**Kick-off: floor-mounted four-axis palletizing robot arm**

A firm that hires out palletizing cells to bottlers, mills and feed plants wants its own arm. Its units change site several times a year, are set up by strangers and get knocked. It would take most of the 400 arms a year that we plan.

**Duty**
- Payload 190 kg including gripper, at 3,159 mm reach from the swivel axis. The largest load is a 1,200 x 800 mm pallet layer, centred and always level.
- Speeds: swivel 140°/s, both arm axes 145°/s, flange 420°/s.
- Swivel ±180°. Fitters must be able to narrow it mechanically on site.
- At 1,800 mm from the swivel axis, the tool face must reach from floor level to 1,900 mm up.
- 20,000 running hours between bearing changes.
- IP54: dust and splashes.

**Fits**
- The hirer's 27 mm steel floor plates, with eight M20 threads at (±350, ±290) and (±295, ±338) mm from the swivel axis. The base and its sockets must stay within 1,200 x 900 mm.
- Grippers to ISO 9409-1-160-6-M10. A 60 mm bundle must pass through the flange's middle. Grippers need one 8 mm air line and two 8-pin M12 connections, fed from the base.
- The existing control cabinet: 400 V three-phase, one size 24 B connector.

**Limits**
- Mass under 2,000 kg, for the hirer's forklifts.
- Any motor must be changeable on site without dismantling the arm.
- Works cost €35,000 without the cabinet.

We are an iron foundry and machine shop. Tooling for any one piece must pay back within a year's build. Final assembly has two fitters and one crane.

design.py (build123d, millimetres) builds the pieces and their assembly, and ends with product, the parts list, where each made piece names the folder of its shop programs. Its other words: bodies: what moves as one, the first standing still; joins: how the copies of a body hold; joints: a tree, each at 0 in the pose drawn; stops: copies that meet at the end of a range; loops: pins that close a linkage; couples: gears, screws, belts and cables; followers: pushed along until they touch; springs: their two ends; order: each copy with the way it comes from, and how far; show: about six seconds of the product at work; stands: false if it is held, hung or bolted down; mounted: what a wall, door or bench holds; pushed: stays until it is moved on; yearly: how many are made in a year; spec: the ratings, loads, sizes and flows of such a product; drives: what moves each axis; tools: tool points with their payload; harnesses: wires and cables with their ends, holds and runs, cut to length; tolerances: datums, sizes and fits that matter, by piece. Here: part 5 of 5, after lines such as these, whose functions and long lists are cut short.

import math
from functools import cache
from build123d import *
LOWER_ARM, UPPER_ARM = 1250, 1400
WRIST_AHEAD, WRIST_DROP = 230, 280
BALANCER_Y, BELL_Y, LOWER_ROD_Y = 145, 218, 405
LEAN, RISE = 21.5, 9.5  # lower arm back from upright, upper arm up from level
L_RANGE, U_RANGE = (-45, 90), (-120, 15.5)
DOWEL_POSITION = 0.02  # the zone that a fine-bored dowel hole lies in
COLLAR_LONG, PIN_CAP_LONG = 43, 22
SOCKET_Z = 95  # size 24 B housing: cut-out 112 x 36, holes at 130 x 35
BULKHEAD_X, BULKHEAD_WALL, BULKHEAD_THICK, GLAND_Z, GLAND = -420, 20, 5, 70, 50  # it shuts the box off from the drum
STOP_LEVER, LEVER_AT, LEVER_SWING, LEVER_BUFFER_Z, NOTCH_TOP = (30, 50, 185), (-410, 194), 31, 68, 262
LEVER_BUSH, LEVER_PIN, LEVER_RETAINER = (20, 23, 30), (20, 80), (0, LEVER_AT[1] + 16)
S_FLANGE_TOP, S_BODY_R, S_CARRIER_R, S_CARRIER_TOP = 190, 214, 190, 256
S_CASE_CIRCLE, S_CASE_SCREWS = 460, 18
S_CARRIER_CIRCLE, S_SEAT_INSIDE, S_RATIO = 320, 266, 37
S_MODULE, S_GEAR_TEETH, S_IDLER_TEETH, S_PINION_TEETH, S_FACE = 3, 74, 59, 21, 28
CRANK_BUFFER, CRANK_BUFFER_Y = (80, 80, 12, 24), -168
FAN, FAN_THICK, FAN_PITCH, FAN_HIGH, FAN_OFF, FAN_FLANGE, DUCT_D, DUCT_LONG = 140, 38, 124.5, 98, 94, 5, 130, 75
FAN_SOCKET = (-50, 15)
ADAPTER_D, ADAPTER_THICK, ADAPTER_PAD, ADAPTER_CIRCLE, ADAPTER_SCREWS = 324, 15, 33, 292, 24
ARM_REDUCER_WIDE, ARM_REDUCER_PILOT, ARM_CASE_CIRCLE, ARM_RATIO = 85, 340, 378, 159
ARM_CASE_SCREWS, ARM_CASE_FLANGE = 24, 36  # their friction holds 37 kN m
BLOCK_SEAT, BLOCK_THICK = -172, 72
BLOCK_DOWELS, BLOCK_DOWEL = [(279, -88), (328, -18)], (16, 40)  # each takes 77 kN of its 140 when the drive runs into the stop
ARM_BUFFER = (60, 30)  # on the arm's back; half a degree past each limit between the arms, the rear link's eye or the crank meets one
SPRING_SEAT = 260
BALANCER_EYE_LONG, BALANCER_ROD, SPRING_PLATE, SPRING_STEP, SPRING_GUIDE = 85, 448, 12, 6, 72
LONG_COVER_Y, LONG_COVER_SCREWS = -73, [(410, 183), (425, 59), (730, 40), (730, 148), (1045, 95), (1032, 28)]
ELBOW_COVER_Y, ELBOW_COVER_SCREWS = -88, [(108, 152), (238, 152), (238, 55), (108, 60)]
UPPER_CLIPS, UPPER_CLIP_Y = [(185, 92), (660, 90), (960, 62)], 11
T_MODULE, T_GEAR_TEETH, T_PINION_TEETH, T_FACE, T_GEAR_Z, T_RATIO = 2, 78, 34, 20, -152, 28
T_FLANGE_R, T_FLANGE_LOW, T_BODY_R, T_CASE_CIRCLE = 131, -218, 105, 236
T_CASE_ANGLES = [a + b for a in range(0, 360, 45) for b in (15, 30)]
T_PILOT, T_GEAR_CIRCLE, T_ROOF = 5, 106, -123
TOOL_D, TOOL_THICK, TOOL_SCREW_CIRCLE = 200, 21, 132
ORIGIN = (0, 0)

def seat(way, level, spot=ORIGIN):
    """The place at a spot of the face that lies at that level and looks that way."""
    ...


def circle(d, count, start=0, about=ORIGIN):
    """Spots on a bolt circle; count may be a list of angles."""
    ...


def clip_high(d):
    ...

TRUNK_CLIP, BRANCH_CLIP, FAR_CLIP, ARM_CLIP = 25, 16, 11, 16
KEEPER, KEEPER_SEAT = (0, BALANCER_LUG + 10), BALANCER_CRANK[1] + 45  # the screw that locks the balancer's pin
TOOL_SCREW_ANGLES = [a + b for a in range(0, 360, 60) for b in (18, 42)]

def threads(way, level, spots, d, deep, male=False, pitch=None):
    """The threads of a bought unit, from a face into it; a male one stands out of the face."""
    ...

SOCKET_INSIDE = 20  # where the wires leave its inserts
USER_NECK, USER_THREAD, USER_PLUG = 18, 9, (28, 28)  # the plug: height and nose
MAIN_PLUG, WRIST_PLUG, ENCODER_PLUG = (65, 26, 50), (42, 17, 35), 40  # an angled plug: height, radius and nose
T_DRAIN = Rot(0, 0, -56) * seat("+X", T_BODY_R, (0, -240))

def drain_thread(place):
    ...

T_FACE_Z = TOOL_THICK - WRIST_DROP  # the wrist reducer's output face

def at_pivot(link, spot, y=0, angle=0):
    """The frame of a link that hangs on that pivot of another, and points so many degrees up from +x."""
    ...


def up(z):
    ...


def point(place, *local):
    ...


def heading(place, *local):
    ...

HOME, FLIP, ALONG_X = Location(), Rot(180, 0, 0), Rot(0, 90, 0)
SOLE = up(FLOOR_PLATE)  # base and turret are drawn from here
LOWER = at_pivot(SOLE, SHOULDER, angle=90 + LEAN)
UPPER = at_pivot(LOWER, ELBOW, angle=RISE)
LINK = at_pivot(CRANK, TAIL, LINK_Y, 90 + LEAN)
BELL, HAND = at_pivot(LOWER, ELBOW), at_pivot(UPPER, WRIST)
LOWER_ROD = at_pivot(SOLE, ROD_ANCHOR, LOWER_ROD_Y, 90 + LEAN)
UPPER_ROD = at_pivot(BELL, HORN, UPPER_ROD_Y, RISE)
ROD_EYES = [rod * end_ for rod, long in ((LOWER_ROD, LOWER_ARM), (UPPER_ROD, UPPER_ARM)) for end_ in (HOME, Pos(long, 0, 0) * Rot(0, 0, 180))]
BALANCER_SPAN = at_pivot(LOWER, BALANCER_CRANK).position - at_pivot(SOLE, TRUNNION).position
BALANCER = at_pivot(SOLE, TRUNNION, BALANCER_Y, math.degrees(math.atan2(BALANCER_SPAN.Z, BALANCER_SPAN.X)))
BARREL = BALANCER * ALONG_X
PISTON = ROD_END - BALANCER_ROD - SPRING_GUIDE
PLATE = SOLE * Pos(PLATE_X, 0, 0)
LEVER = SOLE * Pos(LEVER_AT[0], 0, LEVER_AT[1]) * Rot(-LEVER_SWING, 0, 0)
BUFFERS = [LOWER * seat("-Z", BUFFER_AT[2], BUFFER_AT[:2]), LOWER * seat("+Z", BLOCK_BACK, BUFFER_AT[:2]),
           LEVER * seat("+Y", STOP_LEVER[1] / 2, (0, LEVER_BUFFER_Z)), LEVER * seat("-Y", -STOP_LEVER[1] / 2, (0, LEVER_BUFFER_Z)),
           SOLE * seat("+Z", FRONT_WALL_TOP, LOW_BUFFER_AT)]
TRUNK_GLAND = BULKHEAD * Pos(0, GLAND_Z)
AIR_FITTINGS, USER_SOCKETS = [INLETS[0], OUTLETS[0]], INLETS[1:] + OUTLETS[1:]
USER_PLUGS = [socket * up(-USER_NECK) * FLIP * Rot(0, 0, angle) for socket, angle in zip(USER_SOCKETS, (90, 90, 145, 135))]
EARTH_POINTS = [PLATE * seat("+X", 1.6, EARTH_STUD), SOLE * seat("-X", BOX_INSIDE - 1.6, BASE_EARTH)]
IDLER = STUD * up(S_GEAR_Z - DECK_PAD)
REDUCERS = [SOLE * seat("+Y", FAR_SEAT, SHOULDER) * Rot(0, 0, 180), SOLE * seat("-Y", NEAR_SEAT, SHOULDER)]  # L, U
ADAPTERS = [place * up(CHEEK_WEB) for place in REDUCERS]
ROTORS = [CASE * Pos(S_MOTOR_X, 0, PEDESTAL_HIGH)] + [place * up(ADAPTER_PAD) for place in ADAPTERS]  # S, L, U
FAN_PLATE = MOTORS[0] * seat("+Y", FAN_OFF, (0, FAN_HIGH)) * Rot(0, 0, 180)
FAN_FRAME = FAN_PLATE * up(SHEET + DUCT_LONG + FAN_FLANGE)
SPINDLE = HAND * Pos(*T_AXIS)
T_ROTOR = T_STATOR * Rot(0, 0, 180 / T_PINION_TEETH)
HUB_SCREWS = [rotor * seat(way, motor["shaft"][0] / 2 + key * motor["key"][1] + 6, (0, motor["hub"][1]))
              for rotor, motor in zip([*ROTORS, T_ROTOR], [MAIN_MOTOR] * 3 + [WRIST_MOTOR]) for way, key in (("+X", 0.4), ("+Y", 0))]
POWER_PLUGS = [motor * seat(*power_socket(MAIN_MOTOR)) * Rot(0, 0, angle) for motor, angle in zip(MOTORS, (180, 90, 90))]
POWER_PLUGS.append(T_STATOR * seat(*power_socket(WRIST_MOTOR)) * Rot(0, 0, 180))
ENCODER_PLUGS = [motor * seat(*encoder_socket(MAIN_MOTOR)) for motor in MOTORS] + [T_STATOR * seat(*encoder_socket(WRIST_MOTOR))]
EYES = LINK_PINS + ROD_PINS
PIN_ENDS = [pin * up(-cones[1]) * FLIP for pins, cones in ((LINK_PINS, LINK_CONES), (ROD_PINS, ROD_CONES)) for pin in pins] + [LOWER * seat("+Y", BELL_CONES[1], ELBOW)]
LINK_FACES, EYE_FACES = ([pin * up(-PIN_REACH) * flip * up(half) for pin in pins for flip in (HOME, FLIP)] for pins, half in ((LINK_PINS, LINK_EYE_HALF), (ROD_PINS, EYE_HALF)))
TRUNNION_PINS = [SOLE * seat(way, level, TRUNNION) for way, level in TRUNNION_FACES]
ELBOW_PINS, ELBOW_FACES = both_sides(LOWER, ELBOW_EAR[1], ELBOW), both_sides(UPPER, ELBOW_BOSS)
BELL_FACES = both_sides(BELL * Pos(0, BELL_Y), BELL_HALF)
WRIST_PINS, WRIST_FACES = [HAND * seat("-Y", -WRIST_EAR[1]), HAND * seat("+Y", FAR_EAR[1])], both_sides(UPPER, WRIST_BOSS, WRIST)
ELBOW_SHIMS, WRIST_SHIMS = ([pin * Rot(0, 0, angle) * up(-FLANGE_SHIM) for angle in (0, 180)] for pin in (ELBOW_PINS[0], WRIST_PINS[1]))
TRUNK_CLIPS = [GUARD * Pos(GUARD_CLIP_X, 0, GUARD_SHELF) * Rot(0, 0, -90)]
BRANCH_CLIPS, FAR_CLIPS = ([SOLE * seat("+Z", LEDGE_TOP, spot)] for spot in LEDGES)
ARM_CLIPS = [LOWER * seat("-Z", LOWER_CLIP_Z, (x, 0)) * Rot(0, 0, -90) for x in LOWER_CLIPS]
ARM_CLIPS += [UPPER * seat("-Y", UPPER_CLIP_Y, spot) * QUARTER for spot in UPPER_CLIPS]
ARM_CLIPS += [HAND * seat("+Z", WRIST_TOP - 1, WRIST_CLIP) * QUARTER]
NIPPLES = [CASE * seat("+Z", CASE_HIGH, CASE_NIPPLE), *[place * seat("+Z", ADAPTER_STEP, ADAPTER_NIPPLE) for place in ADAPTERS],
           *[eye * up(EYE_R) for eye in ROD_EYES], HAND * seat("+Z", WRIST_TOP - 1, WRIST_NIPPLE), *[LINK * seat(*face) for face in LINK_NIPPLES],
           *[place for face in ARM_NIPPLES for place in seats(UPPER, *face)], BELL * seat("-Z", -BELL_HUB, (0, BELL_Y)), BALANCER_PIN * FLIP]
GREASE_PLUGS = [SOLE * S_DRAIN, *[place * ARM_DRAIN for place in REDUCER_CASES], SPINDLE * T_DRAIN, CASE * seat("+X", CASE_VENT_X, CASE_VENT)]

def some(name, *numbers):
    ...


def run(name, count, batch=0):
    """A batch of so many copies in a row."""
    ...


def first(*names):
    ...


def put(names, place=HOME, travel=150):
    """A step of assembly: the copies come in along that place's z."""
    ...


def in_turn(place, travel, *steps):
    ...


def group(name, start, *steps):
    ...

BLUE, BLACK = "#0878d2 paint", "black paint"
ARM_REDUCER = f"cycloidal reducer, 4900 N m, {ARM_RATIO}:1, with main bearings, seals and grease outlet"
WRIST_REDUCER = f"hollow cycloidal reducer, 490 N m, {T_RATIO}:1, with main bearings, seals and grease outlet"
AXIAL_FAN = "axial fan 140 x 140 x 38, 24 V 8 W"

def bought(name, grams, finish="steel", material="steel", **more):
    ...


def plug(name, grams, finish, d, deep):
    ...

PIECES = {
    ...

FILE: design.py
    "Arm reducer carrier": bought(ARM_REDUCER, 42000, threads=threads("+Z", 0, circle(ADAPTER_CIRCLE, ADAPTER_SCREWS), 12, 26)),
    "Arm reducer sun": bought(ARM_REDUCER, 850),
    "Wrist reducer case": bought(WRIST_REDUCER, 7000, BLUE, threads=drain_thread(T_DRAIN)),
    "Wrist reducer carrier": bought(WRIST_REDUCER, 8000, threads=threads("-Z", T_FACE_Z, circle(TOOL_SCREW_CIRCLE, TOOL_SCREW_ANGLES), 8, 18)),
    "Wrist reducer input": bought(WRIST_REDUCER, 2500, threads=threads("+Z", T_GEAR_Z + 3, circle(T_GEAR_CIRCLE, 6), 5, 12)),
    "Fan frame": bought(AXIAL_FAN, 240, "black plastic", "PBT"),
    "Fan rotor": bought(AXIAL_FAN, 160, "black plastic", "PBT"),
    "Fan guard": bought("finger guard for a 140 mm fan", 120, "#6a6d72 paint"),
    "Swivel power plug": plug("M23 angled power plug, 6 pins, 630 V 28 A", 190, BLACK, 23, 15),
    "Arm power plug": plug("M23 angled power plug, 6 pins, 630 V 28 A, painted", 190, BLUE, 23, 15),
    "Wrist power plug": plug("M23 short angled power plug, 6 pins, 630 V 28 A", 120, "dark grey paint", 23, 15),
    "Encoder plug": plug("M12 screened plug, 8 pins", 25, "black plastic", 12, 10),
    "Controller socket": bought("heavy-duty bulkhead socket 24 B with flange gasket, hinged frame, clip-in power and signal modules, IP65, 500 V 40 A", 450, "grey paint", "aluminium"),
    **{name: bought("bulkhead push-in fitting M16x1.5 for 8 mm hose", 35, "nickel", "brass", threads=threads("-Z", 0, [ORIGIN], 16, 18, True, 1.5)) for name in ("Air inlet", "Air outlet")},
    "User socket": bought("M12 screened panel feed-through, 8 pins, socket to plug, M16x1.5 neck, IP67 on both sides, 30 V 2 A", 40, "nickel", "brass",
                          threads=threads("-Z", 0, [ORIGIN], 16, USER_NECK, True, 1.5) + threads("-Z", -USER_NECK, [ORIGIN], 12, USER_THREAD, True, 1)),
    "User plug": plug("M12 screened angled plug, 8 pins, moulded on its cable, IP67", 25, "black plastic", 12, USER_THREAD + 1),
    "Trunk gland": bought(f"split cable gland M{GLAND} x 1.5 with slit multi-hole insert, IP54", 90, "black plastic", "PA6", threads=threads("-Z", 0, [ORIGIN], GLAND, 13, True, 1.5)),
    "Gland nut": bought(f"brass locknut M{GLAND} x 1.5", 35, "nickel", "brass", threads=threads("-Z", 0, [ORIGIN], GLAND, 5, pitch=1.5)),
    **{f"{name} clip": bought(f"rubber-lined steel cable clamp for a bundle of {d} mm, M6", grams, "zinc steel") for name, d, grams in (("Trunk", TRUNK_CLIP, 24), ("Branch", BRANCH_CLIP, 17), ("Far", FAR_CLIP, 12), ("Arm", ARM_CLIP, 14))},
    "Grease nipple": bought("straight cone-head lubricator, M6", 3, "zinc steel", threads=threads("-Z", 0, [ORIGIN], 6, 5.5, True)),
    "Buffer": bought("polyurethane buffer 30 x 15, 92 Shore A, with M8 stud", 30, "black rubber", "rubber", threads=threads("-Z", 0, [ORIGIN], 8, 18, True)),
    "Arm buffer": bought("polyurethane buffer {} x {}, 92 Shore A, with M10 stud".format(*ARM_BUFFER), 150, "black rubber", "rubber", threads=threads("-Z", 0, [ORIGIN], 10, 15, True)),
    "Crank buffer": bought("polyurethane buffer {} x {}, 92 Shore A, with steel end plates and M12 stud".format(*CRANK_BUFFER), 750, "black rubber", "rubber",
                           threads=threads("-Z", 0, [ORIGIN], *CRANK_BUFFER[2:], True)),
    "Lever pin": bought("hardened dowel pin ISO8735 {} x {}".format(*LEVER_PIN), 185, "ground steel"),
}


def cups(name, *pairs):
    """Cups and seals of those pivots, which ride in the eye."""
    return [copy for k in pairs for copy in run(f"{name} bearing cup", 2, k) + run(f"{name} seal", 2, k)]


def pin_names(k):
    """Pin and end piece of the kth eye; the last is the bell crank's hub."""
    return (f"Link pin-{k + 1}", f"Link collar-{k + 1}") if k < 2 else (f"Rod pin-{k - 1}", f"Pin cap-{k - 1}") if k < 6 else first("Bell crank pin", "Bell crank cap")


def pin_parts(*eyes):
    """What stands still with the pins of those eyes."""
    cones = run("Link bearing cone", 4) + run("Eye bearing cone", 8) + run("Bell bearing cone", 2)
    return [copy for k in eyes for copy in (*pin_names(k), f"End shim-{k + 1}", f"Pin end screw-{k + 1}",
                                            *cones[2 * k:2 * k + 2], *run("Pin screw", 6 * (k < 6), k))]


def clips(*numbers):
    return some("Arm clip", *numbers) + some("Clip screw", *(n + 1 for n in numbers))


def retainers(k):
    return run("Retainer washer", 3, k), run("Retainer screw", 3, k)


def motor_unit(name, n):
    return [f"{name} motor {part}-{n}" for part in ("stator", "rotor", "brake", "encoder")]


ARM_SCREWS = [run("Arm screw", ARM_CASE_SCREWS, k) for k in (0, 1)]
COVER_SCREWS = run("Cover screw", len(LONG_COVER_SCREWS + ELBOW_COVER_SCREWS))
END_CAPS = run("Elbow end cap", 2) + run("Wrist end cap", 2)
BODIES = {
    "base": ["Base-1"],
    "stop lever": [*first("Stop lever", "Lever bush"), *some("Buffer", 3, 4)],
    "turret": [*first("Turret", "Swivel reducer carrier", "Swivel sleeve", "Gear case", "Cable guard", "Swivel power plug", "Fan plate", "Fan duct", "Fan flange", "Fan frame", "Fan guard"),
               *first("Idler stud", "Idler washer", "Idler screw", "Pinion bearing outer", "Crank buffer"), "Buffer-5", *run("Pedestal screw", 4),
               *[copy for name in ("Dowel", "Guard screw", "Arm power plug", "Arm reducer carrier", "Motor adapter", "Trunnion pin") for copy in run(name, 2)],
               *[copy for name in ("Main motor stator", "Main motor brake", "Main motor encoder", "Encoder plug", "Grease nipple") for copy in run(name, 3)],
               *run("Turret screw", 12), *run("Gear case screw", 5), *run("Motor screw", 12), *run("Fan plate screw", 4), *run("Fan screw", 4), *run("Adapter screw", 2 * ADAPTER_SCREWS),
               *run("Gear bearing inner", 2), *run("Pin screw", 12, 3), *pin_parts(2), *first("Trunk clip", "Branch clip", "Far clip"), *some("Clip screw", 1, 8, 9), "Clip nut-1",
               *first("Turret O-ring", "Case gasket"), *run("Seal washer", 2), *run("Sleeve O-ring", 2), *run("Adapter O-ring", 2), *run("Motor O-ring", 3), "Grease plug-5"],

    "swivel gear": [*first("Swivel reducer input", "Swivel gear"), *run("Swivel gear screw", 6)],
    "idler": ["Idler-1", *run("Gear bearing outer", 2)],
    "S rotor": [*first("Main motor rotor", "Main motor key", "Swivel pinion"), *run("Hub screw", 2), "Pinion bearing inner-1"],
    "L rotor": ["Main motor rotor-2", "Main motor key-2", "Input shaft-1", *run("Hub screw", 2, 1), "Arm reducer sun-1"],
    "U rotor": ["Main motor rotor-3", "Main motor key-3", "Input shaft-2", *run("Hub screw", 2, 2), "Arm reducer sun-2"],
    "fan": ["Fan rotor-1"],
    "lower arm": [*first("Lower arm", "Arm reducer case", "Support bearing outer", "Stop block", "Balancer pin", "Keeper screw", "Elbow pin"), *ARM_SCREWS[0],
                  *run("Block dowel", 2), *run("Buffer", 2), *run("Arm buffer", 2), *run("Dress screw", 4), "Grease plug-2", "Grease nipple-16", *sum(retainers(0), []),
                  *run("Stop block screw", 2), *run("Elbow pin screw", 12), *run("Elbow shim", 2), *run("Elbow bearing cone", 2), *pin_parts(6), *clips(1, 2)],
    "crank": ["Crank-1", "Arm reducer case-2", "Support bearing inner-1", "Grease plug-3", *sum(retainers(1), []), *ARM_SCREWS[1], *pin_parts(0)],
    "rear link": ["Rear link-1", *some("Grease nipple", 9, 10), *cups("Link", 0, 1)],
    "upper arm": [*first("Upper arm", "Long cover", "Elbow cover"), *COVER_SCREWS, *cups("Elbow", 0), *cups("Wrist", 0), *END_CAPS, *pin_parts(1), *clips(3, 4, 5), *some("Grease nipple", 11, 12, 13, 14),
                  *some("Dress screw", 5, 6, 7, 8, 9)],
    "lower rod": ["Lower rod tube-1", *some("Rod eye", 1, 2), *some("Grease nipple", 4, 5), *cups("Eye", 0, 1)],
    "bell crank": ["Bell crank-1", "Grease nipple-15", *cups("Bell", 0), *pin_parts(3, 4)],
    "upper rod": ["Upper rod tube-1", *some("Rod eye", 3, 4), *some("Grease nipple", 6, 7), *cups("Eye", 2, 3)],
    "wrist": [*first("Wrist housing", "Wrist reducer case", "Sleeve seal", "Wrist motor stator", "Wrist motor brake", "Wrist motor encoder", "Wrist power plug"), "Encoder plug-4",
              "Grease nipple-8", *first("Wrist pin", "Far wrist pin"), *run("Wrist bearing cone", 2), *run("Pin screw", 12, 4), *run("Wrist case screw", len(T_CASE_ANGLES)),
              *run("Wrist motor screw", 4), *run("Wrist shim", 2), *first("Wrist O-ring", "Wrist motor O-ring"), "Grease plug-4", *pin_parts(5), *clips(6),
              *first("Outlet bracket", "Air outlet"), *run("User socket", 2, 1), *run("User plug", 2, 1), *run("Inlet nut", 3, 1), *run("Outlet screw", 2)],
    "flange": [*first("Tool flange", "Wrist reducer carrier", "Wrist sleeve"), *run("Tool flange screw", len(TOOL_SCREW_ANGLES))],
    "wrist gear": [*first("Wrist reducer input", "Wrist gear"), *run("Wrist gear screw", 6)],
    "T rotor": [*first("Wrist motor rotor", "Wrist motor key", "Wrist pinion"), *run("Hub screw", 2, 3)],
    "balancer": [*first("Balancer case", "Balancer cover", "Rod bush", "Outer spring", "Inner spring"), *run("Balancer cover screw", 8), *run("Trunnion bush", 2)],
    "balancer rod": first("Balancer rod", "Spring plate", "Spring stud", "Rod stud", "Balancer eye", "Eye bush") + run("Spring nut", 2),
}

JOINS = [
    *[[copy, eye, "press"] for k, eye in enumerate(run("Rod eye", 4)) for copy in cups("Eye", k)],
    *[[copy, "Rear link-1", "press"] for copy in cups("Link", 0, 1)],
    *[[copy, "Bell crank-1", "press"] for copy in cups("Bell", 0)],
    *[[copy, "Upper arm-1", "press"] for copy in cups("Elbow", 0) + cups("Wrist", 0) + END_CAPS],
    *[[eye, rod, "weld"] for k, rod in enumerate(first("Lower rod tube", "Upper rod tube")) for eye in run("Rod eye", 2, k)],  # in a jig that holds the bores at the arm's length
    *[[copy, "Turret-1", "press"] for copy in first("Idler stud", "Pinion bearing outer") + run("Dowel", 2)],
    *[[copy, "Lower arm-1", "press"] for copy in run("Block dowel", 2)],
    *[[copy, "Idler-1", "press"] for copy in run("Gear bearing outer", 2)],
    *[[key, key.replace("key", "rotor"), "press"] for key in [*run("Main motor key", 3), "Wrist motor key-1"]],
    *[[copy, "Balancer case-1", "press"] for copy in ["Rod bush-1", *run("Trunnion bush", 2)]],
    ["Pinion bearing inner-1", "Swivel pinion-1", "press"], ["Eye bush-1", "Balancer eye-1", "press"],
    ["Support bearing outer-1", "Lower arm-1", "press"], ["Support bearing inner-1", "Crank-1", "press"],
    ["Lever bush-1", "Stop lever-1", "press"],
    ["Fan duct-1", "Fan plate-1", "weld"], ["Fan flange-1", "Fan duct-1", "weld"],  # all welds are MIG fillets
    ["Wrist sleeve-1", "Wrist reducer carrier-1", "press"],  # with a sealing compound
    ["Sleeve seal-1", "Wrist housing-1", "press"],
    *[[copy, "Swivel sleeve-1", "press"] for copy in run("Sleeve O-ring", 2)],  # stretched over their steps
]

ACROSS = (0, 1, 0)


def hinge(name, on, moves, place, axis=ACROSS, **more):
    return {"name": name, "type": "hinge", "on": on, "moves": moves, "at": place.position, "axis": axis, **more}


def spindle(name, on, place):
    return hinge(name, on, name, place, heading(place))


# The controller keeps 30 to 172.5 degrees between the arms; each arm axis is given its whole range with the other standing as under "after"
JOINTS = [
    hinge("S", "base", "turret", SOLE * up(S_FLANGE_TOP), (0, 0, 1), range=[-180, 180]),
    hinge("L", "turret", "lower arm", REDUCERS[0] * up(-40), range=[a + LEAN for a in L_RANGE], after={"U": -24}),
    hinge("U", "turret", "crank", REDUCERS[1] * up(-40), (0, -1, 0), range=[a - RISE for a in U_RANGE], after={"L": 83}),
    hinge("elbow", "lower arm", "upper arm", UPPER),
    hinge("link foot", "crank", "rear link", LINK),
    hinge("bell crank", "lower arm", "bell crank", BELL * Pos(0, BELL_Y)),
    hinge("lower rod", "turret", "lower rod", LOWER_ROD),
    hinge("upper rod", "bell crank", "upper rod", UPPER_ROD),
    hinge("wrist pivot", "upper arm", "wrist", HAND),
    hinge("T", "wrist", "flange", SPINDLE * up(T_FLANGE_LOW), (0, 0, 1), range=[-360, 360]),
    hinge("stop lever", "base", "stop lever", LEVER, (1, 0, 0), range=[0, 2 * LEVER_SWING]),
    hinge("trunnion", "turret", "balancer", BALANCER),
    {"name": "balancer stroke", "type": "slide", "on": "balancer", "moves": "balancer rod", "at": point(BARREL, 0, 0, SPRING_SEAT + 20), "axis": heading(BARREL), "range": [-12, 133]},
    spindle("swivel gear", "turret", SOLE * up(S_FLANGE_TOP)), spindle("idler", "turret", IDLER * up(S_FACE / 2)),
    *[spindle(f"{axis} rotor", "turret", place) for axis, place in zip("SLU", ROTORS)],
    spindle("wrist gear", "wrist", SPINDLE * up(T_FLANGE_LOW)), spindle("T rotor", "wrist", T_ROTOR), spindle("fan", "turret", FAN_FRAME * up(15)),
]
LOOPS = [{"between": pair, "at": at, "axis": ACROSS} for pair, at in (
    (["rear link", "upper arm"], point(LINK, LOWER_ARM, 0)), (["lower rod", "bell crank"], point(LOWER_ROD, LOWER_ARM, 0)),
    (["upper rod", "wrist"], point(UPPER_ROD, UPPER_ARM, 0)), (["balancer rod", "lower arm"], point(BALANCER, BALANCER_SPAN.length, 0)))]
COUPLES = [
    {"follows": "swivel gear", "drive": "S", "ratio": S_RATIO, "between": first("Swivel reducer input", "Swivel reducer carrier"), "unit": True},
    {"follows": "idler", "drive": "swivel gear", "ratio": -S_GEAR_TEETH / S_IDLER_TEETH, "between": first("Idler", "Swivel gear")},
    {"follows": "S rotor", "drive": "idler", "ratio": -S_IDLER_TEETH / S_PINION_TEETH, "between": first("Swivel pinion", "Idler")},
    {"follows": "L rotor", "drive": "L", "ratio": -ARM_RATIO, "between": first("Arm reducer sun", "Arm reducer case"), "unit": True},
    {"follows": "U rotor", "drive": "U", "ratio": -ARM_RATIO, "between": ["Arm reducer sun-2", "Arm reducer case-2"], "unit": True},
    {"follows": "wrist gear", "drive": "T", "ratio": T_RATIO, "between": first("Wrist reducer input", "Wrist reducer carrier"), "unit": True},
    {"follows": "T rotor", "drive": "wrist gear", "ratio": -T_GEAR_TEETH / T_PINION_TEETH, "between": first("Wrist pinion", "Wrist gear")},
]
# Torque at the joint: the motor's 35 N m (peak 90) or 8.3 N m (peak 22), times the ratio, at 85% efficiency; the reducers bear 2.5 times their rating as a peak.
# Weight and payload ask up to 3520 N m of U. Of L they ask up to 6740, or 4320 with the balancer, which returns 2600 at its full stroke.
# At 145 degrees a second L and U turn 3840 rpm: 1.6 N m/A gives 370 V of back EMF, which leaves the 32 N m that lift the load for the second that a stroke lasts.
S_TOTAL, T_TOTAL = S_RATIO * S_GEAR_TEETH / S_PINION_TEETH, T_RATIO * T_GEAR_TEETH / T_PINION_TEETH
DRIVES = [{"joint": joint, "by": unit[:2], "rated": round(0.85 * ratio * rated, -1), "peak": round(0.85 * ratio * peak, -1), "speed": speed, "brake": True}
          for joint, unit, ratio, rated, peak, speed in (("S", motor_unit("Main", 1), S_TOTAL, 35, 90, 140), ("L", motor_unit("Main", 2), ARM_RATIO, 35, 90, 145),
                                                         ("U", motor_unit("Main", 3), ARM_RATIO, 35, 90, 145), ("T", motor_unit("Wrist", 1), T_TOTAL, 8.3, 22, 420))]


# ---------------------------------------------------------------- order of assembly
def press_bearings(name, faces, *pairs):
    return [step for k in pairs for n in (2 * k + 1, 2 * k + 2)
            for step in in_turn(faces[n - 1], 60, [f"{name} bearing cup-{n}", f"{name} bearing cone-{n}"], f"{name} seal-{n}")]


def fit_pin(k):
    return in_turn(EYES[k], 140, pin_names(k)[0], run("Pin screw", 6, k))


def close_pin(k):
    return in_turn(PIN_ENDS[k], 55, f"End shim-{k + 1}", pin_names(k)[1], f"Pin end screw-{k + 1}")


def fit_clip(n):
    return in_turn(ARM_CLIPS[n - 1], 200, *clips(n))


def reach_in(name, screw, *path):
    return [{"put": [copy], "path": list(path)} for copy in (f"{name} clip-1", f"Clip screw-{screw}")]


def lock_hub(n):
    return [put(f"Hub screw-{k}", HUB_SCREWS[k - 1], 30) for k in (2 * n - 1, 2 * n)]


def slide_shims(name, places):
    return [put(f"{name} shim-{n}", place * FAR, 100) for n, place in enumerate(places, 1)]


def fit_motor(n, shaft, power_plug, *fittings):
    rotor = ROTORS[n - 1]
    return [group(f"motor {n}", motor_unit("Main", n), put(f"Main motor key-{n}", rotor * ALONG_X, 30), put(shaft, rotor * FLIP, 70), *lock_hub(n)),
            *in_turn(rotor, 300, f"Motor O-ring-{n}", f"@motor {n}", run("Motor screw", 4, n - 1)), *fittings,
            put(power_plug, POWER_PLUGS[n - 1], 30), put(f"Encoder plug-{n}", ENCODER_PLUGS[n - 1], 30)]


def fit_reducer(n):
    unit = [f"Arm reducer {part}-{n}" for part in ("case", "carrier", "sun")]
    return [*in_turn(REDUCERS[n - 1], 150, unit, ARM_SCREWS[n - 1]), fit_plug(n + 1)]


def fit_nipples(*numbers):
    return [put(f"Grease nipple-{n}", NIPPLES[n - 1], 15) for n in numbers]


def fit_buffers(*numbers):
    return [put(f"Buffer-{n}", BUFFERS[n - 1], 40) for n in numbers]


def fit_plug(n):
    return put(f"Grease plug-{n}", GREASE_PLUGS[n - 1], 20)


NEAR, FAR, FRONT, BACK = (seat(way, 0) for way in ("-Y", "+Y", "+X", "-X"))
ORDER = [
    {"put": ["Base-1"]},
    *in_turn(HOME, 150, run("Anchor washer", 8), run("Anchor bolt", 8)),
    group("stop lever", "Stop lever-1", put("Lever bush-1", FRONT, 40), *fit_buffers(3, 4)),
    put("@stop lever", HOME, 200), *in_turn(BACK, 200, "Lever pin-1", "Retainer washer-7", "Retainer screw-7"),
    group("swivel sleeve", "Swivel sleeve-1", put("Sleeve O-ring-1", FLIP, 20), put("Sleeve O-ring-2", HOME, 20)),
    *in_turn(HOME, 300, first("Swivel reducer case", "Swivel reducer carrier", "Swivel reducer input"), run("Swivel case screw", S_CASE_SCREWS), "Turret O-ring-1", "Turret-1", run("Seal washer", 2),
             run("Turret screw", 12), first("Idler stud", "Pinion bearing outer") + run("Dowel", 2), "Swivel gear-1", run("Swivel gear screw", 6), "@swivel sleeve"),
    group("idler", "Idler-1", *[put([f"Gear bearing outer-{k}", f"Gear bearing inner-{k}"], FLIP, 40) for k in (2, 1)]),
    *in_turn(HOME, 100, "@idler", "Idler washer-1", "Idler screw-1"),
    *in_turn(HOME, 200, "Case gasket-1", "Gear case-1", run("Gear case screw", 5), "Grease nipple-1", "Cable guard-1", run("Guard screw", 2)),
    put(run("Pedestal screw", 4), FLIP, 70), fit_plug(1), fit_plug(5), put("Crank buffer-1", HOME, 40), *fit_buffers(5),
    group("rear link", "Rear link-1", *press_bearings("Link", LINK_FACES, 0, 1), *fit_nipples(9, 10)),
    # Each reducer is set true to the support bearing's seat within 0.03, on a dial, before its screws are tightened; that bearing's 0.18 of clearance takes the rest.
    group("crank", "Crank-1", *fit_reducer(2)),
    # The support bearing's inner ring is backed from between the arm's legs while the crank is pressed in.
    group("shoulder", "Lower arm-1", put(run("Dress screw", 2, 1), NEAR, 30), *fit_reducer(1),
          *in_turn(NEAR, 150, first("Support bearing outer", "Support bearing inner"), *retainers(0), "@crank", run("Block dowel", 2), "Stop block-1", run("Stop block screw", 2)),
          *in_turn(FAR, 60, *retainers(1)), *fit_buffers(1, 2), put(run("Arm buffer", 2) + run("Dress screw", 2), LOWER, 60)),
    # It is lowered on a slant between the two stops, with the crank pushed 2 mm into that bearing; the adapters' screws draw first the L and then the U reducer out to its cheek.
    put("@shoulder", Rot(0, 45, 0), 900),
    *[step for k in (0, 1) for step in in_turn(ADAPTERS[k], 150, f"Adapter O-ring-{k + 1}", f"Motor adapter-{k + 1}", run("Adapter screw", ADAPTER_SCREWS, k), f"Grease nipple-{k + 2}")],
    # The balancer is hung and pinned empty. Its stud reaches through the plate on the free springs, and the nut draws them up by 61 mm; it slackens them likewise for a change.
    group("balancer eye", "Balancer eye-1", put("Eye bush-1", NEAR, 60), *in_turn(BARREL * FLIP, 60, "Rod stud-1", "Balancer rod-1", "Spring stud-1")),
    group("balancer", "Balancer case-1", put("Rod bush-1", BARREL, 60), put("Trunnion bush-1", NEAR, 60), put("Trunnion bush-2", FAR, 60), put("@balancer eye", BARREL, 460)),
    put("@balancer", BARREL * FLIP, 700),
    *[step for k in (0, 1) for step in (put(f"Trunnion pin-{k + 1}", TRUNNION_PINS[k], 74), put(run("Pin screw", 6, 6 + k), TRUNNION_PINS[k], 40))],
    put("Balancer pin-1", NEAR, 105), {"put": ["Keeper screw-1"], "path": [heading(LOWER, 0, 0, 40), (0, -KEEPER[1], 0), heading(LOWER, 500, 0, 0), (-900, 0, 0)]}, *fit_nipples(16),
    *in_turn(BARREL * FLIP, 450, "Outer spring-1", "Inner spring-1", "Spring plate-1", "Spring nut-1", "Spring nut-2", "Balancer cover-1", run("Balancer cover screw", 8)),
    put("@rear link", LINK * ALONG_X, 250), *fit_pin(0),
    *[{"put": [copy], "path": [(0, COLLAR_LONG + 7, 0), (0, 0, -110), (0, -500, 0)]} for copy in first("End shim", "Link collar", "Pin end screw")],
    group("fan bracket", "Fan plate-1", *in_turn(FAN_PLATE, 50, "Fan duct-1", "Fan flange-1")),
    group("swivel pinion", "Swivel pinion-1", put("Pinion bearing inner-1", FLIP, 30)),  # the ring slides into its rollers as the motor goes on
    *fit_motor(1, "@swivel pinion", "Swivel power plug-1",
               *in_turn(FAN_PLATE, 200, "@fan bracket", run("Fan plate screw", 4), first("Fan frame", "Fan rotor"), "Fan guard-1", run("Fan screw", 4))),
    *fit_motor(2, "Input shaft-1", "Arm power plug-1"),
    *fit_motor(3, "Input shaft-2", "Arm power plug-2"),
    group("upper arm", "Upper arm-1", *[put(cap, face, 70) for cap, face in zip(END_CAPS, ELBOW_FACES[:2] + WRIST_FACES)],
          *press_bearings("Elbow", ELBOW_FACES, 0), *press_bearings("Wrist", WRIST_FACES, 0), *fit_nipples(11, 12, 13, 14),
          put("Dress screw-5", NEAR, 30), put(some("Dress screw", 6, 7, 8, 9), UPPER, 30)),
    put("@upper arm", LOWER * ALONG_X, 300),
    *in_turn(FAR, 140, "Bell crank pin-1", run("Elbow pin screw", 6, 1)), put("Elbow pin-1", NEAR), *slide_shims("Elbow", ELBOW_SHIMS), put(run("Elbow pin screw", 6), NEAR),
    *fit_pin(1), *close_pin(1),
    group("wrist reducer", first("Wrist reducer case", "Wrist reducer carrier", "Wrist reducer input"), put("Wrist sleeve-1", FLIP, 170), *in_turn(HOME, 60, "Wrist gear-1", run("Wrist gear screw", 6))),
    group("wrist motor", motor_unit("Wrist", 1), put("Wrist motor key-1", T_ROTOR * ALONG_X, 30), put("Wrist pinion-1", FLIP, 60), *lock_hub(4)),
    group("outlet", "Outlet bracket-1", put(["Air outlet-1", *run("User socket", 2, 1)], FRONT, 60), put(run("Inlet nut", 3, 1), BACK, 30)),
    group("wrist", "Wrist housing-1", *in_turn(HOME, 100, "@outlet", run("Outlet screw", 2)),
          *in_turn(FLIP, 170, "Sleeve seal-1", "Wrist O-ring-1", "@wrist reducer", run("Wrist case screw", len(T_CASE_ANGLES)), "Tool flange-1", run("Tool flange screw", len(TOOL_SCREW_ANGLES))),
          *fit_pin(5), *in_turn(HOME, 400, "Grease nipple-8", "Wrist motor O-ring-1", "@wrist motor", run("Wrist motor screw", 4)), fit_plug(4),
          put("Wrist power plug-1", POWER_PLUGS[3], 30), put("Encoder plug-4", ENCODER_PLUGS[3], 30), put(run("User plug", 2, 1), BACK, 30)),
    put("@wrist", FRONT, 250),
    *in_turn(NEAR, 140, "Wrist pin-1", run("Pin screw", 6, 8)), put("Far wrist pin-1", FAR), *slide_shims("Wrist", WRIST_SHIMS), put(run("Pin screw", 6, 9), FAR),
    *[group(name.lower(), f"{name} tube-1", *[put(f"Rod eye-{n + 1}", ROD_EYES[n] * BACK, 40) for n in (2 * k, 2 * k + 1)], *press_bearings("Eye", EYE_FACES, 2 * k, 2 * k + 1),
            put(some("Grease nipple", 2 * k + 4, 2 * k + 5), ROD_EYES[2 * k], 30)) for k, name in enumerate(("Lower rod", "Upper rod"))],
    group("bell crank", "Bell crank-1", *press_bearings("Bell", BELL_FACES, 0), *fit_nipples(15), put("@upper rod", NEAR), *fit_pin(4), *close_pin(4)),
    put("@bell crank", FAR), *close_pin(6), *close_pin(5),
    put("@lower rod", LOWER_ROD), *fit_pin(2), *close_pin(2), *fit_pin(3), *close_pin(3),
    # Both harnesses come finished and tested. The trunk is fed from the turret, down into the box and up the arms, and the wrist's from the wrist;
    # gland and clips are closed round them, and the plate is plugged in before it goes on.
    group("bulkhead", "Bulkhead-1", put("Trunk gland-1", FRONT, 30), put("Gland nut-1", BACK, 30)),
    *in_turn(BACK, 250, "Earth washer-2", "Earth screw-2", "Bulkhead gasket-1", "@bulkhead", some("Plate screw", 7, 8, 9, 10)),
    *reach_in("Trunk", 1, (0, 0, 32), (600, 0, 0)), *reach_in("Branch", 8, (0, 0, 20), (0, -450, 0)), *reach_in("Far", 9, (0, 0, 20), (0, 450, 0)),
    put("Clip nut-1", FLIP, 20),
    *[step for n in range(1, len(ARM_CLIPS) + 1) for step in fit_clip(n)],
    group("connector plate", "Connector plate-1", *in_turn(BACK, 60, first("Controller socket", "Air inlet") + run("User socket", 2), run("Socket screw", 4)),
          *in_turn(FRONT, 250, run("Inlet nut", 3), "Earth washer-1", "Earth screw-1", run("Standoff", 4), "Encoder board-1", run("Board screw", 4), run("User plug", 2))),
    *in_turn(BACK, 250, "Plate gasket-1", "@connector plate", run("Plate screw", 6)),
    *in_turn(NEAR, 100, first("Long cover", "Elbow cover"), COVER_SCREWS),
    *in_turn(HOME, 100, "Lid gasket-1", "Box lid-1", run("Lid screw", 4)),
]


# ---------------------------------------------------------------- wiring
# Everything comes from the controller's cabinet through the socket in the base; the cabinet has the fuses,
# and its stop buttons and the gate of the cell's fence drop the drives' contactors and the brakes.
#   400 V three-phase, one servo amplifier to each motor: S, L and U 22 A (57 for a second) on 4 mm2, T 5 A (14 for a second) on 1 mm2
#   24 V from the brake outputs, two wires to each motor: S, L and U 1.3 A, T 0.8 A
#   24 V, 0.35 A, fused at 2 A: the swivel motor's fan
#   5 V, 0.6 A and one serial pair to each encoder, by way of the encoder board, which adds 3.6 V from its cell to keep the turn counts
#   protective earth: a wire to each motor, a wire to the connector plate and a wire to the base
#   frame ground: each encoder cable's screen, by its drain wire, to the board, and from there to the connector plate and the controller
#   for the gripper, from two feed-throughs in the base to their twins on the wrist: a cable for its valves and one for its sensors, each with 24 V, 1 A and six lines;
#     their jackets are rated for the motor wires' 600 V, and their screens end on the plugs' shells, which the plate earths
#   air, 6 bar: from the inlet in the base to the outlet on the wrist; the gripper's own lead and hose go on through the hollow wrist
# Power and brake wires are fine-stranded singles, loose in a sleeve: 0.54 m of the trunk stand in the swivel axis, and if these took all of the
# 184 degrees to its stop, that is 340 degrees a metre, where the wires bear 500 and the screened cables 380. The bow in the drum takes a part of it by bending.
# Nothing is soldered or potted in. The trunk and the wrist's harness part under the long cover. In the box, the board's plugs are pulled from under the lid;
# the other tails let the plate stand 160 mm off, where each motor's module unclips from the socket's frame.
def socket_end(y, z, pitch=5):
    return {"on": "Controller socket-1", "by": "screw", "at": point(PLATE, SOCKET_INSIDE, y, SOCKET_Z + z), "out": (1, 0, 0), "row": ACROSS, "pitch": pitch, "amps": 40}


def earth_end(n):
    return {"on": f"Earth screw-{n}", "by": "ring M6", "at": point(EARTH_POINTS[n - 1]), "out": (0, 0, 1), "row": heading(EARTH_POINTS[n - 1])}


def box_ends(k, axis):
    return {f"{axis} supply": socket_end(*((-36, -9), (36, -9), (0, -9), (0, 9))[k]), f"{axis} signal": {"board": "Encoder board-1", "ref": f"J{k + 2}", "keyed": f"sleeve marked {axis}"}}


def motor_ends(k, axis):
    motor, power_plug = f"Main motor %s-{k + 1}" if k < 3 else "Wrist motor %s-1", ["Swivel power plug-1", *run("Arm power plug", 2), "Wrist power plug-1"][k]
    high, _, nose = MAIN_PLUG if k < 3 else WRIST_PLUG
    return {f"{axis} motor": {"on": motor % "stator", "drawn": power_plug, "by": "M23 6", "at": point(POWER_PLUGS[k], nose, 0, high), "out": heading(POWER_PLUGS[k], 1, 0, 0)},
            f"{axis} encoder": {"on": motor % "encoder", "drawn": f"Encoder plug-{k + 1}", "by": "M12 8", "at": point(ENCODER_PLUGS[k], 0, 0, ENCODER_PLUG), "out": heading(ENCODER_PLUGS[k]),
                                "keyed": f"sleeve marked {axis}"}}


def motor_wires(axis, start="supply", stop="motor"):
    mm2, amps, brake = (1, 5, 0.8) if axis == "T" else (4, 22, 1.3)
    wires = [(f"{axis}_U", mm2, "black", amps), (f"{axis}_V", mm2, "brown", amps), ("PE", mm2, "green-yellow", 0), (f"{axis}_W", mm2, "grey", amps),
             (f"{axis}_BRAKE", 0.75, "white", brake), (f"{axis}_BRAKE_RETURN", 0.75, "blue", brake)]
    return [[net, f"{axis} {start}.{pin}", f"{axis} {stop}.{pin}", f"{size} mm2 {colour} PTFE flex 600 V", load] for pin, (net, size, colour, load) in enumerate(wires, 1)]


def straight_through(kind, d, start, stop, cores):
    return {"kind": kind, "d": d, "from": start, "to": stop, "cores": [[net, str(pin), str(pin), colour, load] for pin, (net, colour, load) in enumerate(cores, 1)]}


def encoder_nets(axis):
    return ["+5V", "GND", f"{axis}_DP", f"{axis}_DN", "VBAT", "FG"]


def encoder_cable(axis, start="signal", stop="encoder"):
    """The screen's drain wire counts as the last core"""
    cores = zip(encoder_nets(axis), ("red", "black", "blue", "white", "orange", "green"), (0.15, 0.15, 0.02, 0.02, 0.001, 0))
    return straight_through(*SCREENED, f"{axis} {start}", f"{axis} {stop}", cores)


def user_ends(k, way):
    """Behind the plate (0) or the wrist's bracket (1): the hose and the two angled plugs."""
    ends = {f"air {way}": {"on": f"Air {way}let-1", "by": "fitting", "at": point(AIR_FITTINGS[k], 0, 0, -18), "out": heading(AIR_FITTINGS[k] * FLIP)}}
    for n, use in enumerate(USES, 2 * k):
        ends[f"{use} {way}"] = {"on": f"User socket-{n + 1}", "drawn": f"User plug-{n + 1}", "by": "M12 8", "at": point(USER_PLUGS[n], USER_PLUG[1], 0, USER_PLUG[0]),
                                "out": heading(USER_PLUGS[n], 1, 0, 0), "keyed": f"sleeve marked {use}"}
    return ends


def user_cables(start, stop):
    lines = [("24V", "red", 1), ("0V", "blue", 1), *[(n, colour, 0.2) for n, colour in enumerate(("white", "brown", "grey", "pink", "yellow", "green"), 1)]]
    cables = [straight_through(*USER_CABLE, f"{use} {start}", f"{use} {stop}", [(f"{use.upper()}_{line}", colour, amps) for line, colour, amps in lines]) for use in USES]
    return [*cables, {"kind": "PU hose", "d": 8, "from": f"air {start}", "to": f"air {stop}"}]


def couplings(other, way):
    """One half of each plug pair in the upper arm; way: where its cable leaves, along the arm."""
    (x0, z0), (x1, z1) = UPPER_CLIPS[1:]
    middle = at_pivot(UPPER, ((x0 + x1) / 2, (z0 + z1) / 2), UPPER_CLIP_Y - clip_high(ARM_CLIP), RISE + math.degrees(math.atan2(z1 - z0, x1 - x0)))
    return {f"{name} pair": {"body": "upper arm", "by": by, "at": point(middle, 0, y, z), "out": heading(middle, way, 0, 0), "row": ACROSS,
                             "mates": f"{other}.{name} pair", "keyed": f"sleeve marked {name}"} for name, (by, y, z, _) in COUPLINGS.items()}


def clip_holds(name, places, d, screw):
    """screw: the number of the screw that closes the first of them."""
    return {f"{name.lower()} {k + 1}": {"by": f"{name} clip-{k + 1}", "at": point(place, 0, 0, clip_high(d)), "along": heading(place, *ACROSS), "after": f"Clip screw-{screw + k}"}
            for k, place in enumerate(places)}


def by_way_of(*spots):
    return [point(SOLE, *spot) for spot in spots]


def sleeved(*via):
    return {"via": list(via), "cover": "sleeve"}


BOARD_SOCKETS = {"J1": (-30, -24), "J2": (-45, 2), "J3": (-15, 2), "J4": (15, 2), "J5": (45, 2)}
SIGNAL_NETS = ["VIN", "GND", *[f"{axis}_{line}" for axis in "SLUT" for line in ("DP", "DN")], "FG"]
SIGNAL_COLOURS = "red black blue white orange yellow violet grey brown pink green".split()
SCREENED, USES = ("6x0.25 screened robot cable, twisted pairs, 600 V", 5.2), ("valve", "sensor")
USER_CABLE = ("8x0.14 screened robot cable, twisted pairs, 600 V", 5.2)  # a core for each pin, in a cable no thicker than the encoders'
# The plug pairs under the long cover: kind, place across the bundle, and the tail on each side
COUPLINGS = {"T power": ("M17 6", 0, -20, 105), "T data": ("M12 8", -20, 0, 120), "valve": ("M12 8", 20, 0, 120), "sensor": ("M12 8", 0, 20, 122), "air": ("fitting", 0, 0, 155)}
ARM_HOLDS = list(clip_holds("Arm", ARM_CLIPS, ARM_CLIP, 2).items())
HARNESSES = [
    {"name": "Earth", "after": "Earth screw-1",
     "ends": {"socket": socket_end(-52, 0), "stud": earth_end(1)},
     "runs": [["socket", 96, point(PLATE, 44, -62, SOCKET_Z), point(PLATE, 24, -76, SOCKET_Z - 4), "stud"]],
     "wires": [["PE", "socket.1", "stud.1", "4 mm2 green-yellow flex"]]},
    {"name": "Base earth", "after": "Earth screw-2",
     "ends": {"socket": socket_end(52, 0), "stud": earth_end(2)},
     "runs": [["socket", 270, point(PLATE, 50, 74, 125), point(PLATE, 76, 84, 228), "stud"]],
     "wires": [["PE", "socket.1", "stud.1", "4 mm2 green-yellow flex"]]},
    {"name": "Signals", "after": "Board screw-4",
     "ends": {"socket": socket_end(-34, 10, 3), "board": {"board": "Encoder board-1", "ref": "J1"}},
     "runs": [["socket", 170, point(PLATE, 72, -32, 158), "board"]],
     "cables": [straight_through("12x0.14 screened cable, twisted pairs", 6, "socket", "board", zip(SIGNAL_NETS, SIGNAL_COLOURS, [0.6] * 2 + [0.02] * 9))]},
    {"name": "Arm", "after": "@bulkhead",
     "ends": {**{name: end_ for k, axis in enumerate("SLUT") for name, end_ in box_ends(k, axis).items()},
              **{name: end_ for k, axis in enumerate("SLU") for name, end_ in motor_ends(k, axis).items()},
              "fan supply": socket_end(30, 9), "fan": {"on": "Fan frame-1", "by": "M8 3", "at": point(FAN_FRAME, FAN / 2 + 8, *FAN_SOCKET), "out": (1, 0, 0), "row": ACROSS},
              **user_ends(0, "in"), **couplings("Wrist", -1)},
     "holds": {"gland": {"by": "Trunk gland-1", "at": point(TRUNK_GLAND, 0, 0, 8), "along": (1, 0, 0)},
               **clip_holds("Trunk", TRUNK_CLIPS, TRUNK_CLIP, 1), **dict(ARM_HOLDS[:4]),
               **clip_holds("Branch", BRANCH_CLIPS, BRANCH_CLIP, 8), **clip_holds("Far", FAR_CLIPS, FAR_CLIP, 9)},
     "runs": [*[sleeved(f"{name} supply", 270, point(PLATE, 52, y, 125), point(PLATE, 66, y, 180), point(PLATE, 86, y, 125), "gland")
                for name, y in (("S", -58), ("L", 58), ("U", -36), ("T", 0), ("fan", 38))],
              ["air in", 270, point(PLATE, 58, 40, 38), point(PLATE, 40, -35, 38), point(PLATE, 62, -50, 62), "gland"],
              *[[f"{use} in", 300, point(PLATE, 40, 54 * j, 220), point(PLATE, 44, 88 * j, 170), point(PLATE, 62, 60 * j, 90), "gland"] for use, j in zip(USES, (-1, 1))],
              *[[f"{axis} signal", long, point(PLATE, 70, 1.4 * y, 190), point(PLATE, 66, 1.2 * y, 125), "gland"]
                for axis, long, (y, _) in zip("SLUT", (285, 265, 265, 285), list(BOARD_SOCKETS.values())[1:])],
              sleeved("gland", 1180, *by_way_of((-230, 15, 56), (-95, 115, 50), (10, 105, 62), (0, 0, 180), (-10, 0, 450), (5, 0, 590), (60, 0, 652)), "trunk 1"),
              sleeved("trunk 1", 310, *by_way_of((205, -30, 630), (218, -120, 565)), "branch 1"),
              sleeved("branch 1", 300, *by_way_of((222, -310, 585), (255, -390, 640)), "U motor"), ["branch 1", 510, *by_way_of((205, -320, 575), (195, -450, 590), (240, -575, 640)), "U encoder"],
              sleeved("branch 1", 500, *by_way_of((195, -320, 575), (135, -400, 620), (20, -452, 730)), "S motor"),
              ["branch 1", 615, *by_way_of((195, -315, 580), (130, -385, 640), (20, -430, 775), (-85, -440, 808)), "S encoder"],
              ["branch 1", 410, *by_way_of((195, -320, 568), (120, -420, 572), (30, -475, 585)), "fan"],
              sleeved("trunk 1", 360, *by_way_of((205, 30, 630), (218, 150, 562)), "far 1"),
              sleeved("far 1", 440, *by_way_of((205, 350, 575), (160, 420, 630), (122, 440, 760)), "L motor"),
              ["far 1", 590, *by_way_of((205, 360, 570), (170, 490, 590), (140, 615, 690), (140, 636, 790)), "L encoder"],
              sleeved("trunk 1", 385, *by_way_of((260, 0, 680), (305, 0, 770)), "arm 1"), sleeved("arm 1", 930, "arm 2"),
              sleeved("arm 2", 525, point(LOWER, 1150, 0, -12), point(UPPER, 10, 0, 20), point(UPPER, 95, 0, 86), "arm 3"),
              sleeved("arm 3", 478, "arm 4"), *[["arm 4", tail, f"{name} pair"] for name, (*_, tail) in COUPLINGS.items()]],
     "wires": [*[wire for axis in "SLU" for wire in motor_wires(axis)], *motor_wires("T", stop="power pair")],
     "cables": [*map(encoder_cable, "SLU"), encoder_cable("T", stop="data pair"), *user_cables("in", "pair"),
                {"kind": "2x0.5 robot cable, 600 V", "d": 5, "from": "fan supply", "to": "fan",  # M8 plug to IEC 61076-2-104: plus on pin 1, minus on pin 3
                 "cores": [["FAN_24V", "1", "1", "red", 0.35], ["FAN_RETURN", "2", "3", "black", 0.35]]}]},
    {"name": "Wrist", "after": "@bulkhead",
     "ends": {**couplings("Arm", 1), **motor_ends(3, "T"), **user_ends(1, "out")},
     "holds": dict(ARM_HOLDS[4:]),
     "runs": [*[[f"{name} pair", tail, "arm 5"] for name, (*_, tail) in COUPLINGS.items()],
              sleeved("arm 5", 660, point(UPPER, 1290, 0, 35), point(HAND, 0, 0, 0), point(HAND, 70, 0, -80), "arm 6"),
              sleeved("arm 6", 305, point(HAND, 230, 0, -50), point(HAND, 320, -10, -20), "T motor"),
              ["arm 6", 420, point(HAND, 230, 10, -30), point(HAND, 320, -10, 50), point(HAND, 372, -70, 60), "T encoder"],
              ["arm 6", 140, "air out"], ["arm 6", 110, "valve out"], ["arm 6", 130, "sensor out"]],
     "wires": motor_wires("T", start="power pair"),
     "cables": [encoder_cable("T", start="data pair"), *user_cables("pair", "out")]},
]

PAYLOAD, TOOL_POINT = 190, point(SPINDLE, 0, 0, -WRIST_DROP)

product = {
    "name": "Four-axis palletizing robot, 190 kg",
    "yearly": 400,
    "pieces": PIECES,
    "bodies": BODIES,
    "joins": JOINS,
    "joints": JOINTS,
    "loops": LOOPS,
    "couples": COUPLES,
    "followers": [{"joint": "stop lever", "between": first("Stop lever", "Turret"), "pushed": True}],
    "stops": [{"joint": "stop lever", "at": at, "between": [copy, "Base-1"]} for copy, at in (("Buffer-3", 0), ("Buffer-4", 2 * LEVER_SWING))],
    "drives": DRIVES,
    "tools": [{"on": "Tool flange-1", "at": TOOL_POINT, "payload_kg": PAYLOAD}],
    "springs": [{"copy": copy, "from": ["balancer rod", point(BARREL, 0, 0, PISTON + step)], "to": ["balancer", point(BARREL, 0, 0, SPRING_SEAT)]}
                for copy, step in (("Outer spring-1", 0), ("Inner spring-1", SPRING_STEP))],
    "harnesses": HARNESSES,
    # Both of the stop block's dowels bear the blow, so neither has a slot: in arm and block the pair of holes is fine-bored in one set-up.
    "tolerances": {piece: {"features": [{"at": (x, BLOCK_SEAT + way * BLOCK_DOWEL[1] / 4, z), "d": BLOCK_DOWEL[0], "size": "H7", "position": DOWEL_POSITION} for x, z in BLOCK_DOWELS]}
                   for piece, way in (("Lower arm", 1), ("Stop block", -1))},
    "order": ORDER,
    "show": [{"move": {"S": -70, "L": 55, "U": -50, "T": 70}, "seconds": 1.4}, {"move": {"L": 25, "U": -12}, "seconds": 0.8},
             {"move": {"S": 110, "T": -200}, "seconds": 1.6}, {"move": {"L": 75, "U": -62}, "seconds": 1},
             {"move": {"S": 0, "L": 0, "U": 0, "T": 0}, "seconds": 1.4}],
    "stands": False,
    "mounted": ["Base-1", *run("Anchor bolt", 8)],
    "spec": {"grams": 1680000, "volts": 400, "ip": 54, "mates": [["Tool flange-1", "PCD 160"]],
             "loads": [{"on": "Tool flange-1", "newtons": round(9.81 * PAYLOAD), "way": (0, 0, -1), "at": TOOL_POINT}]},
}
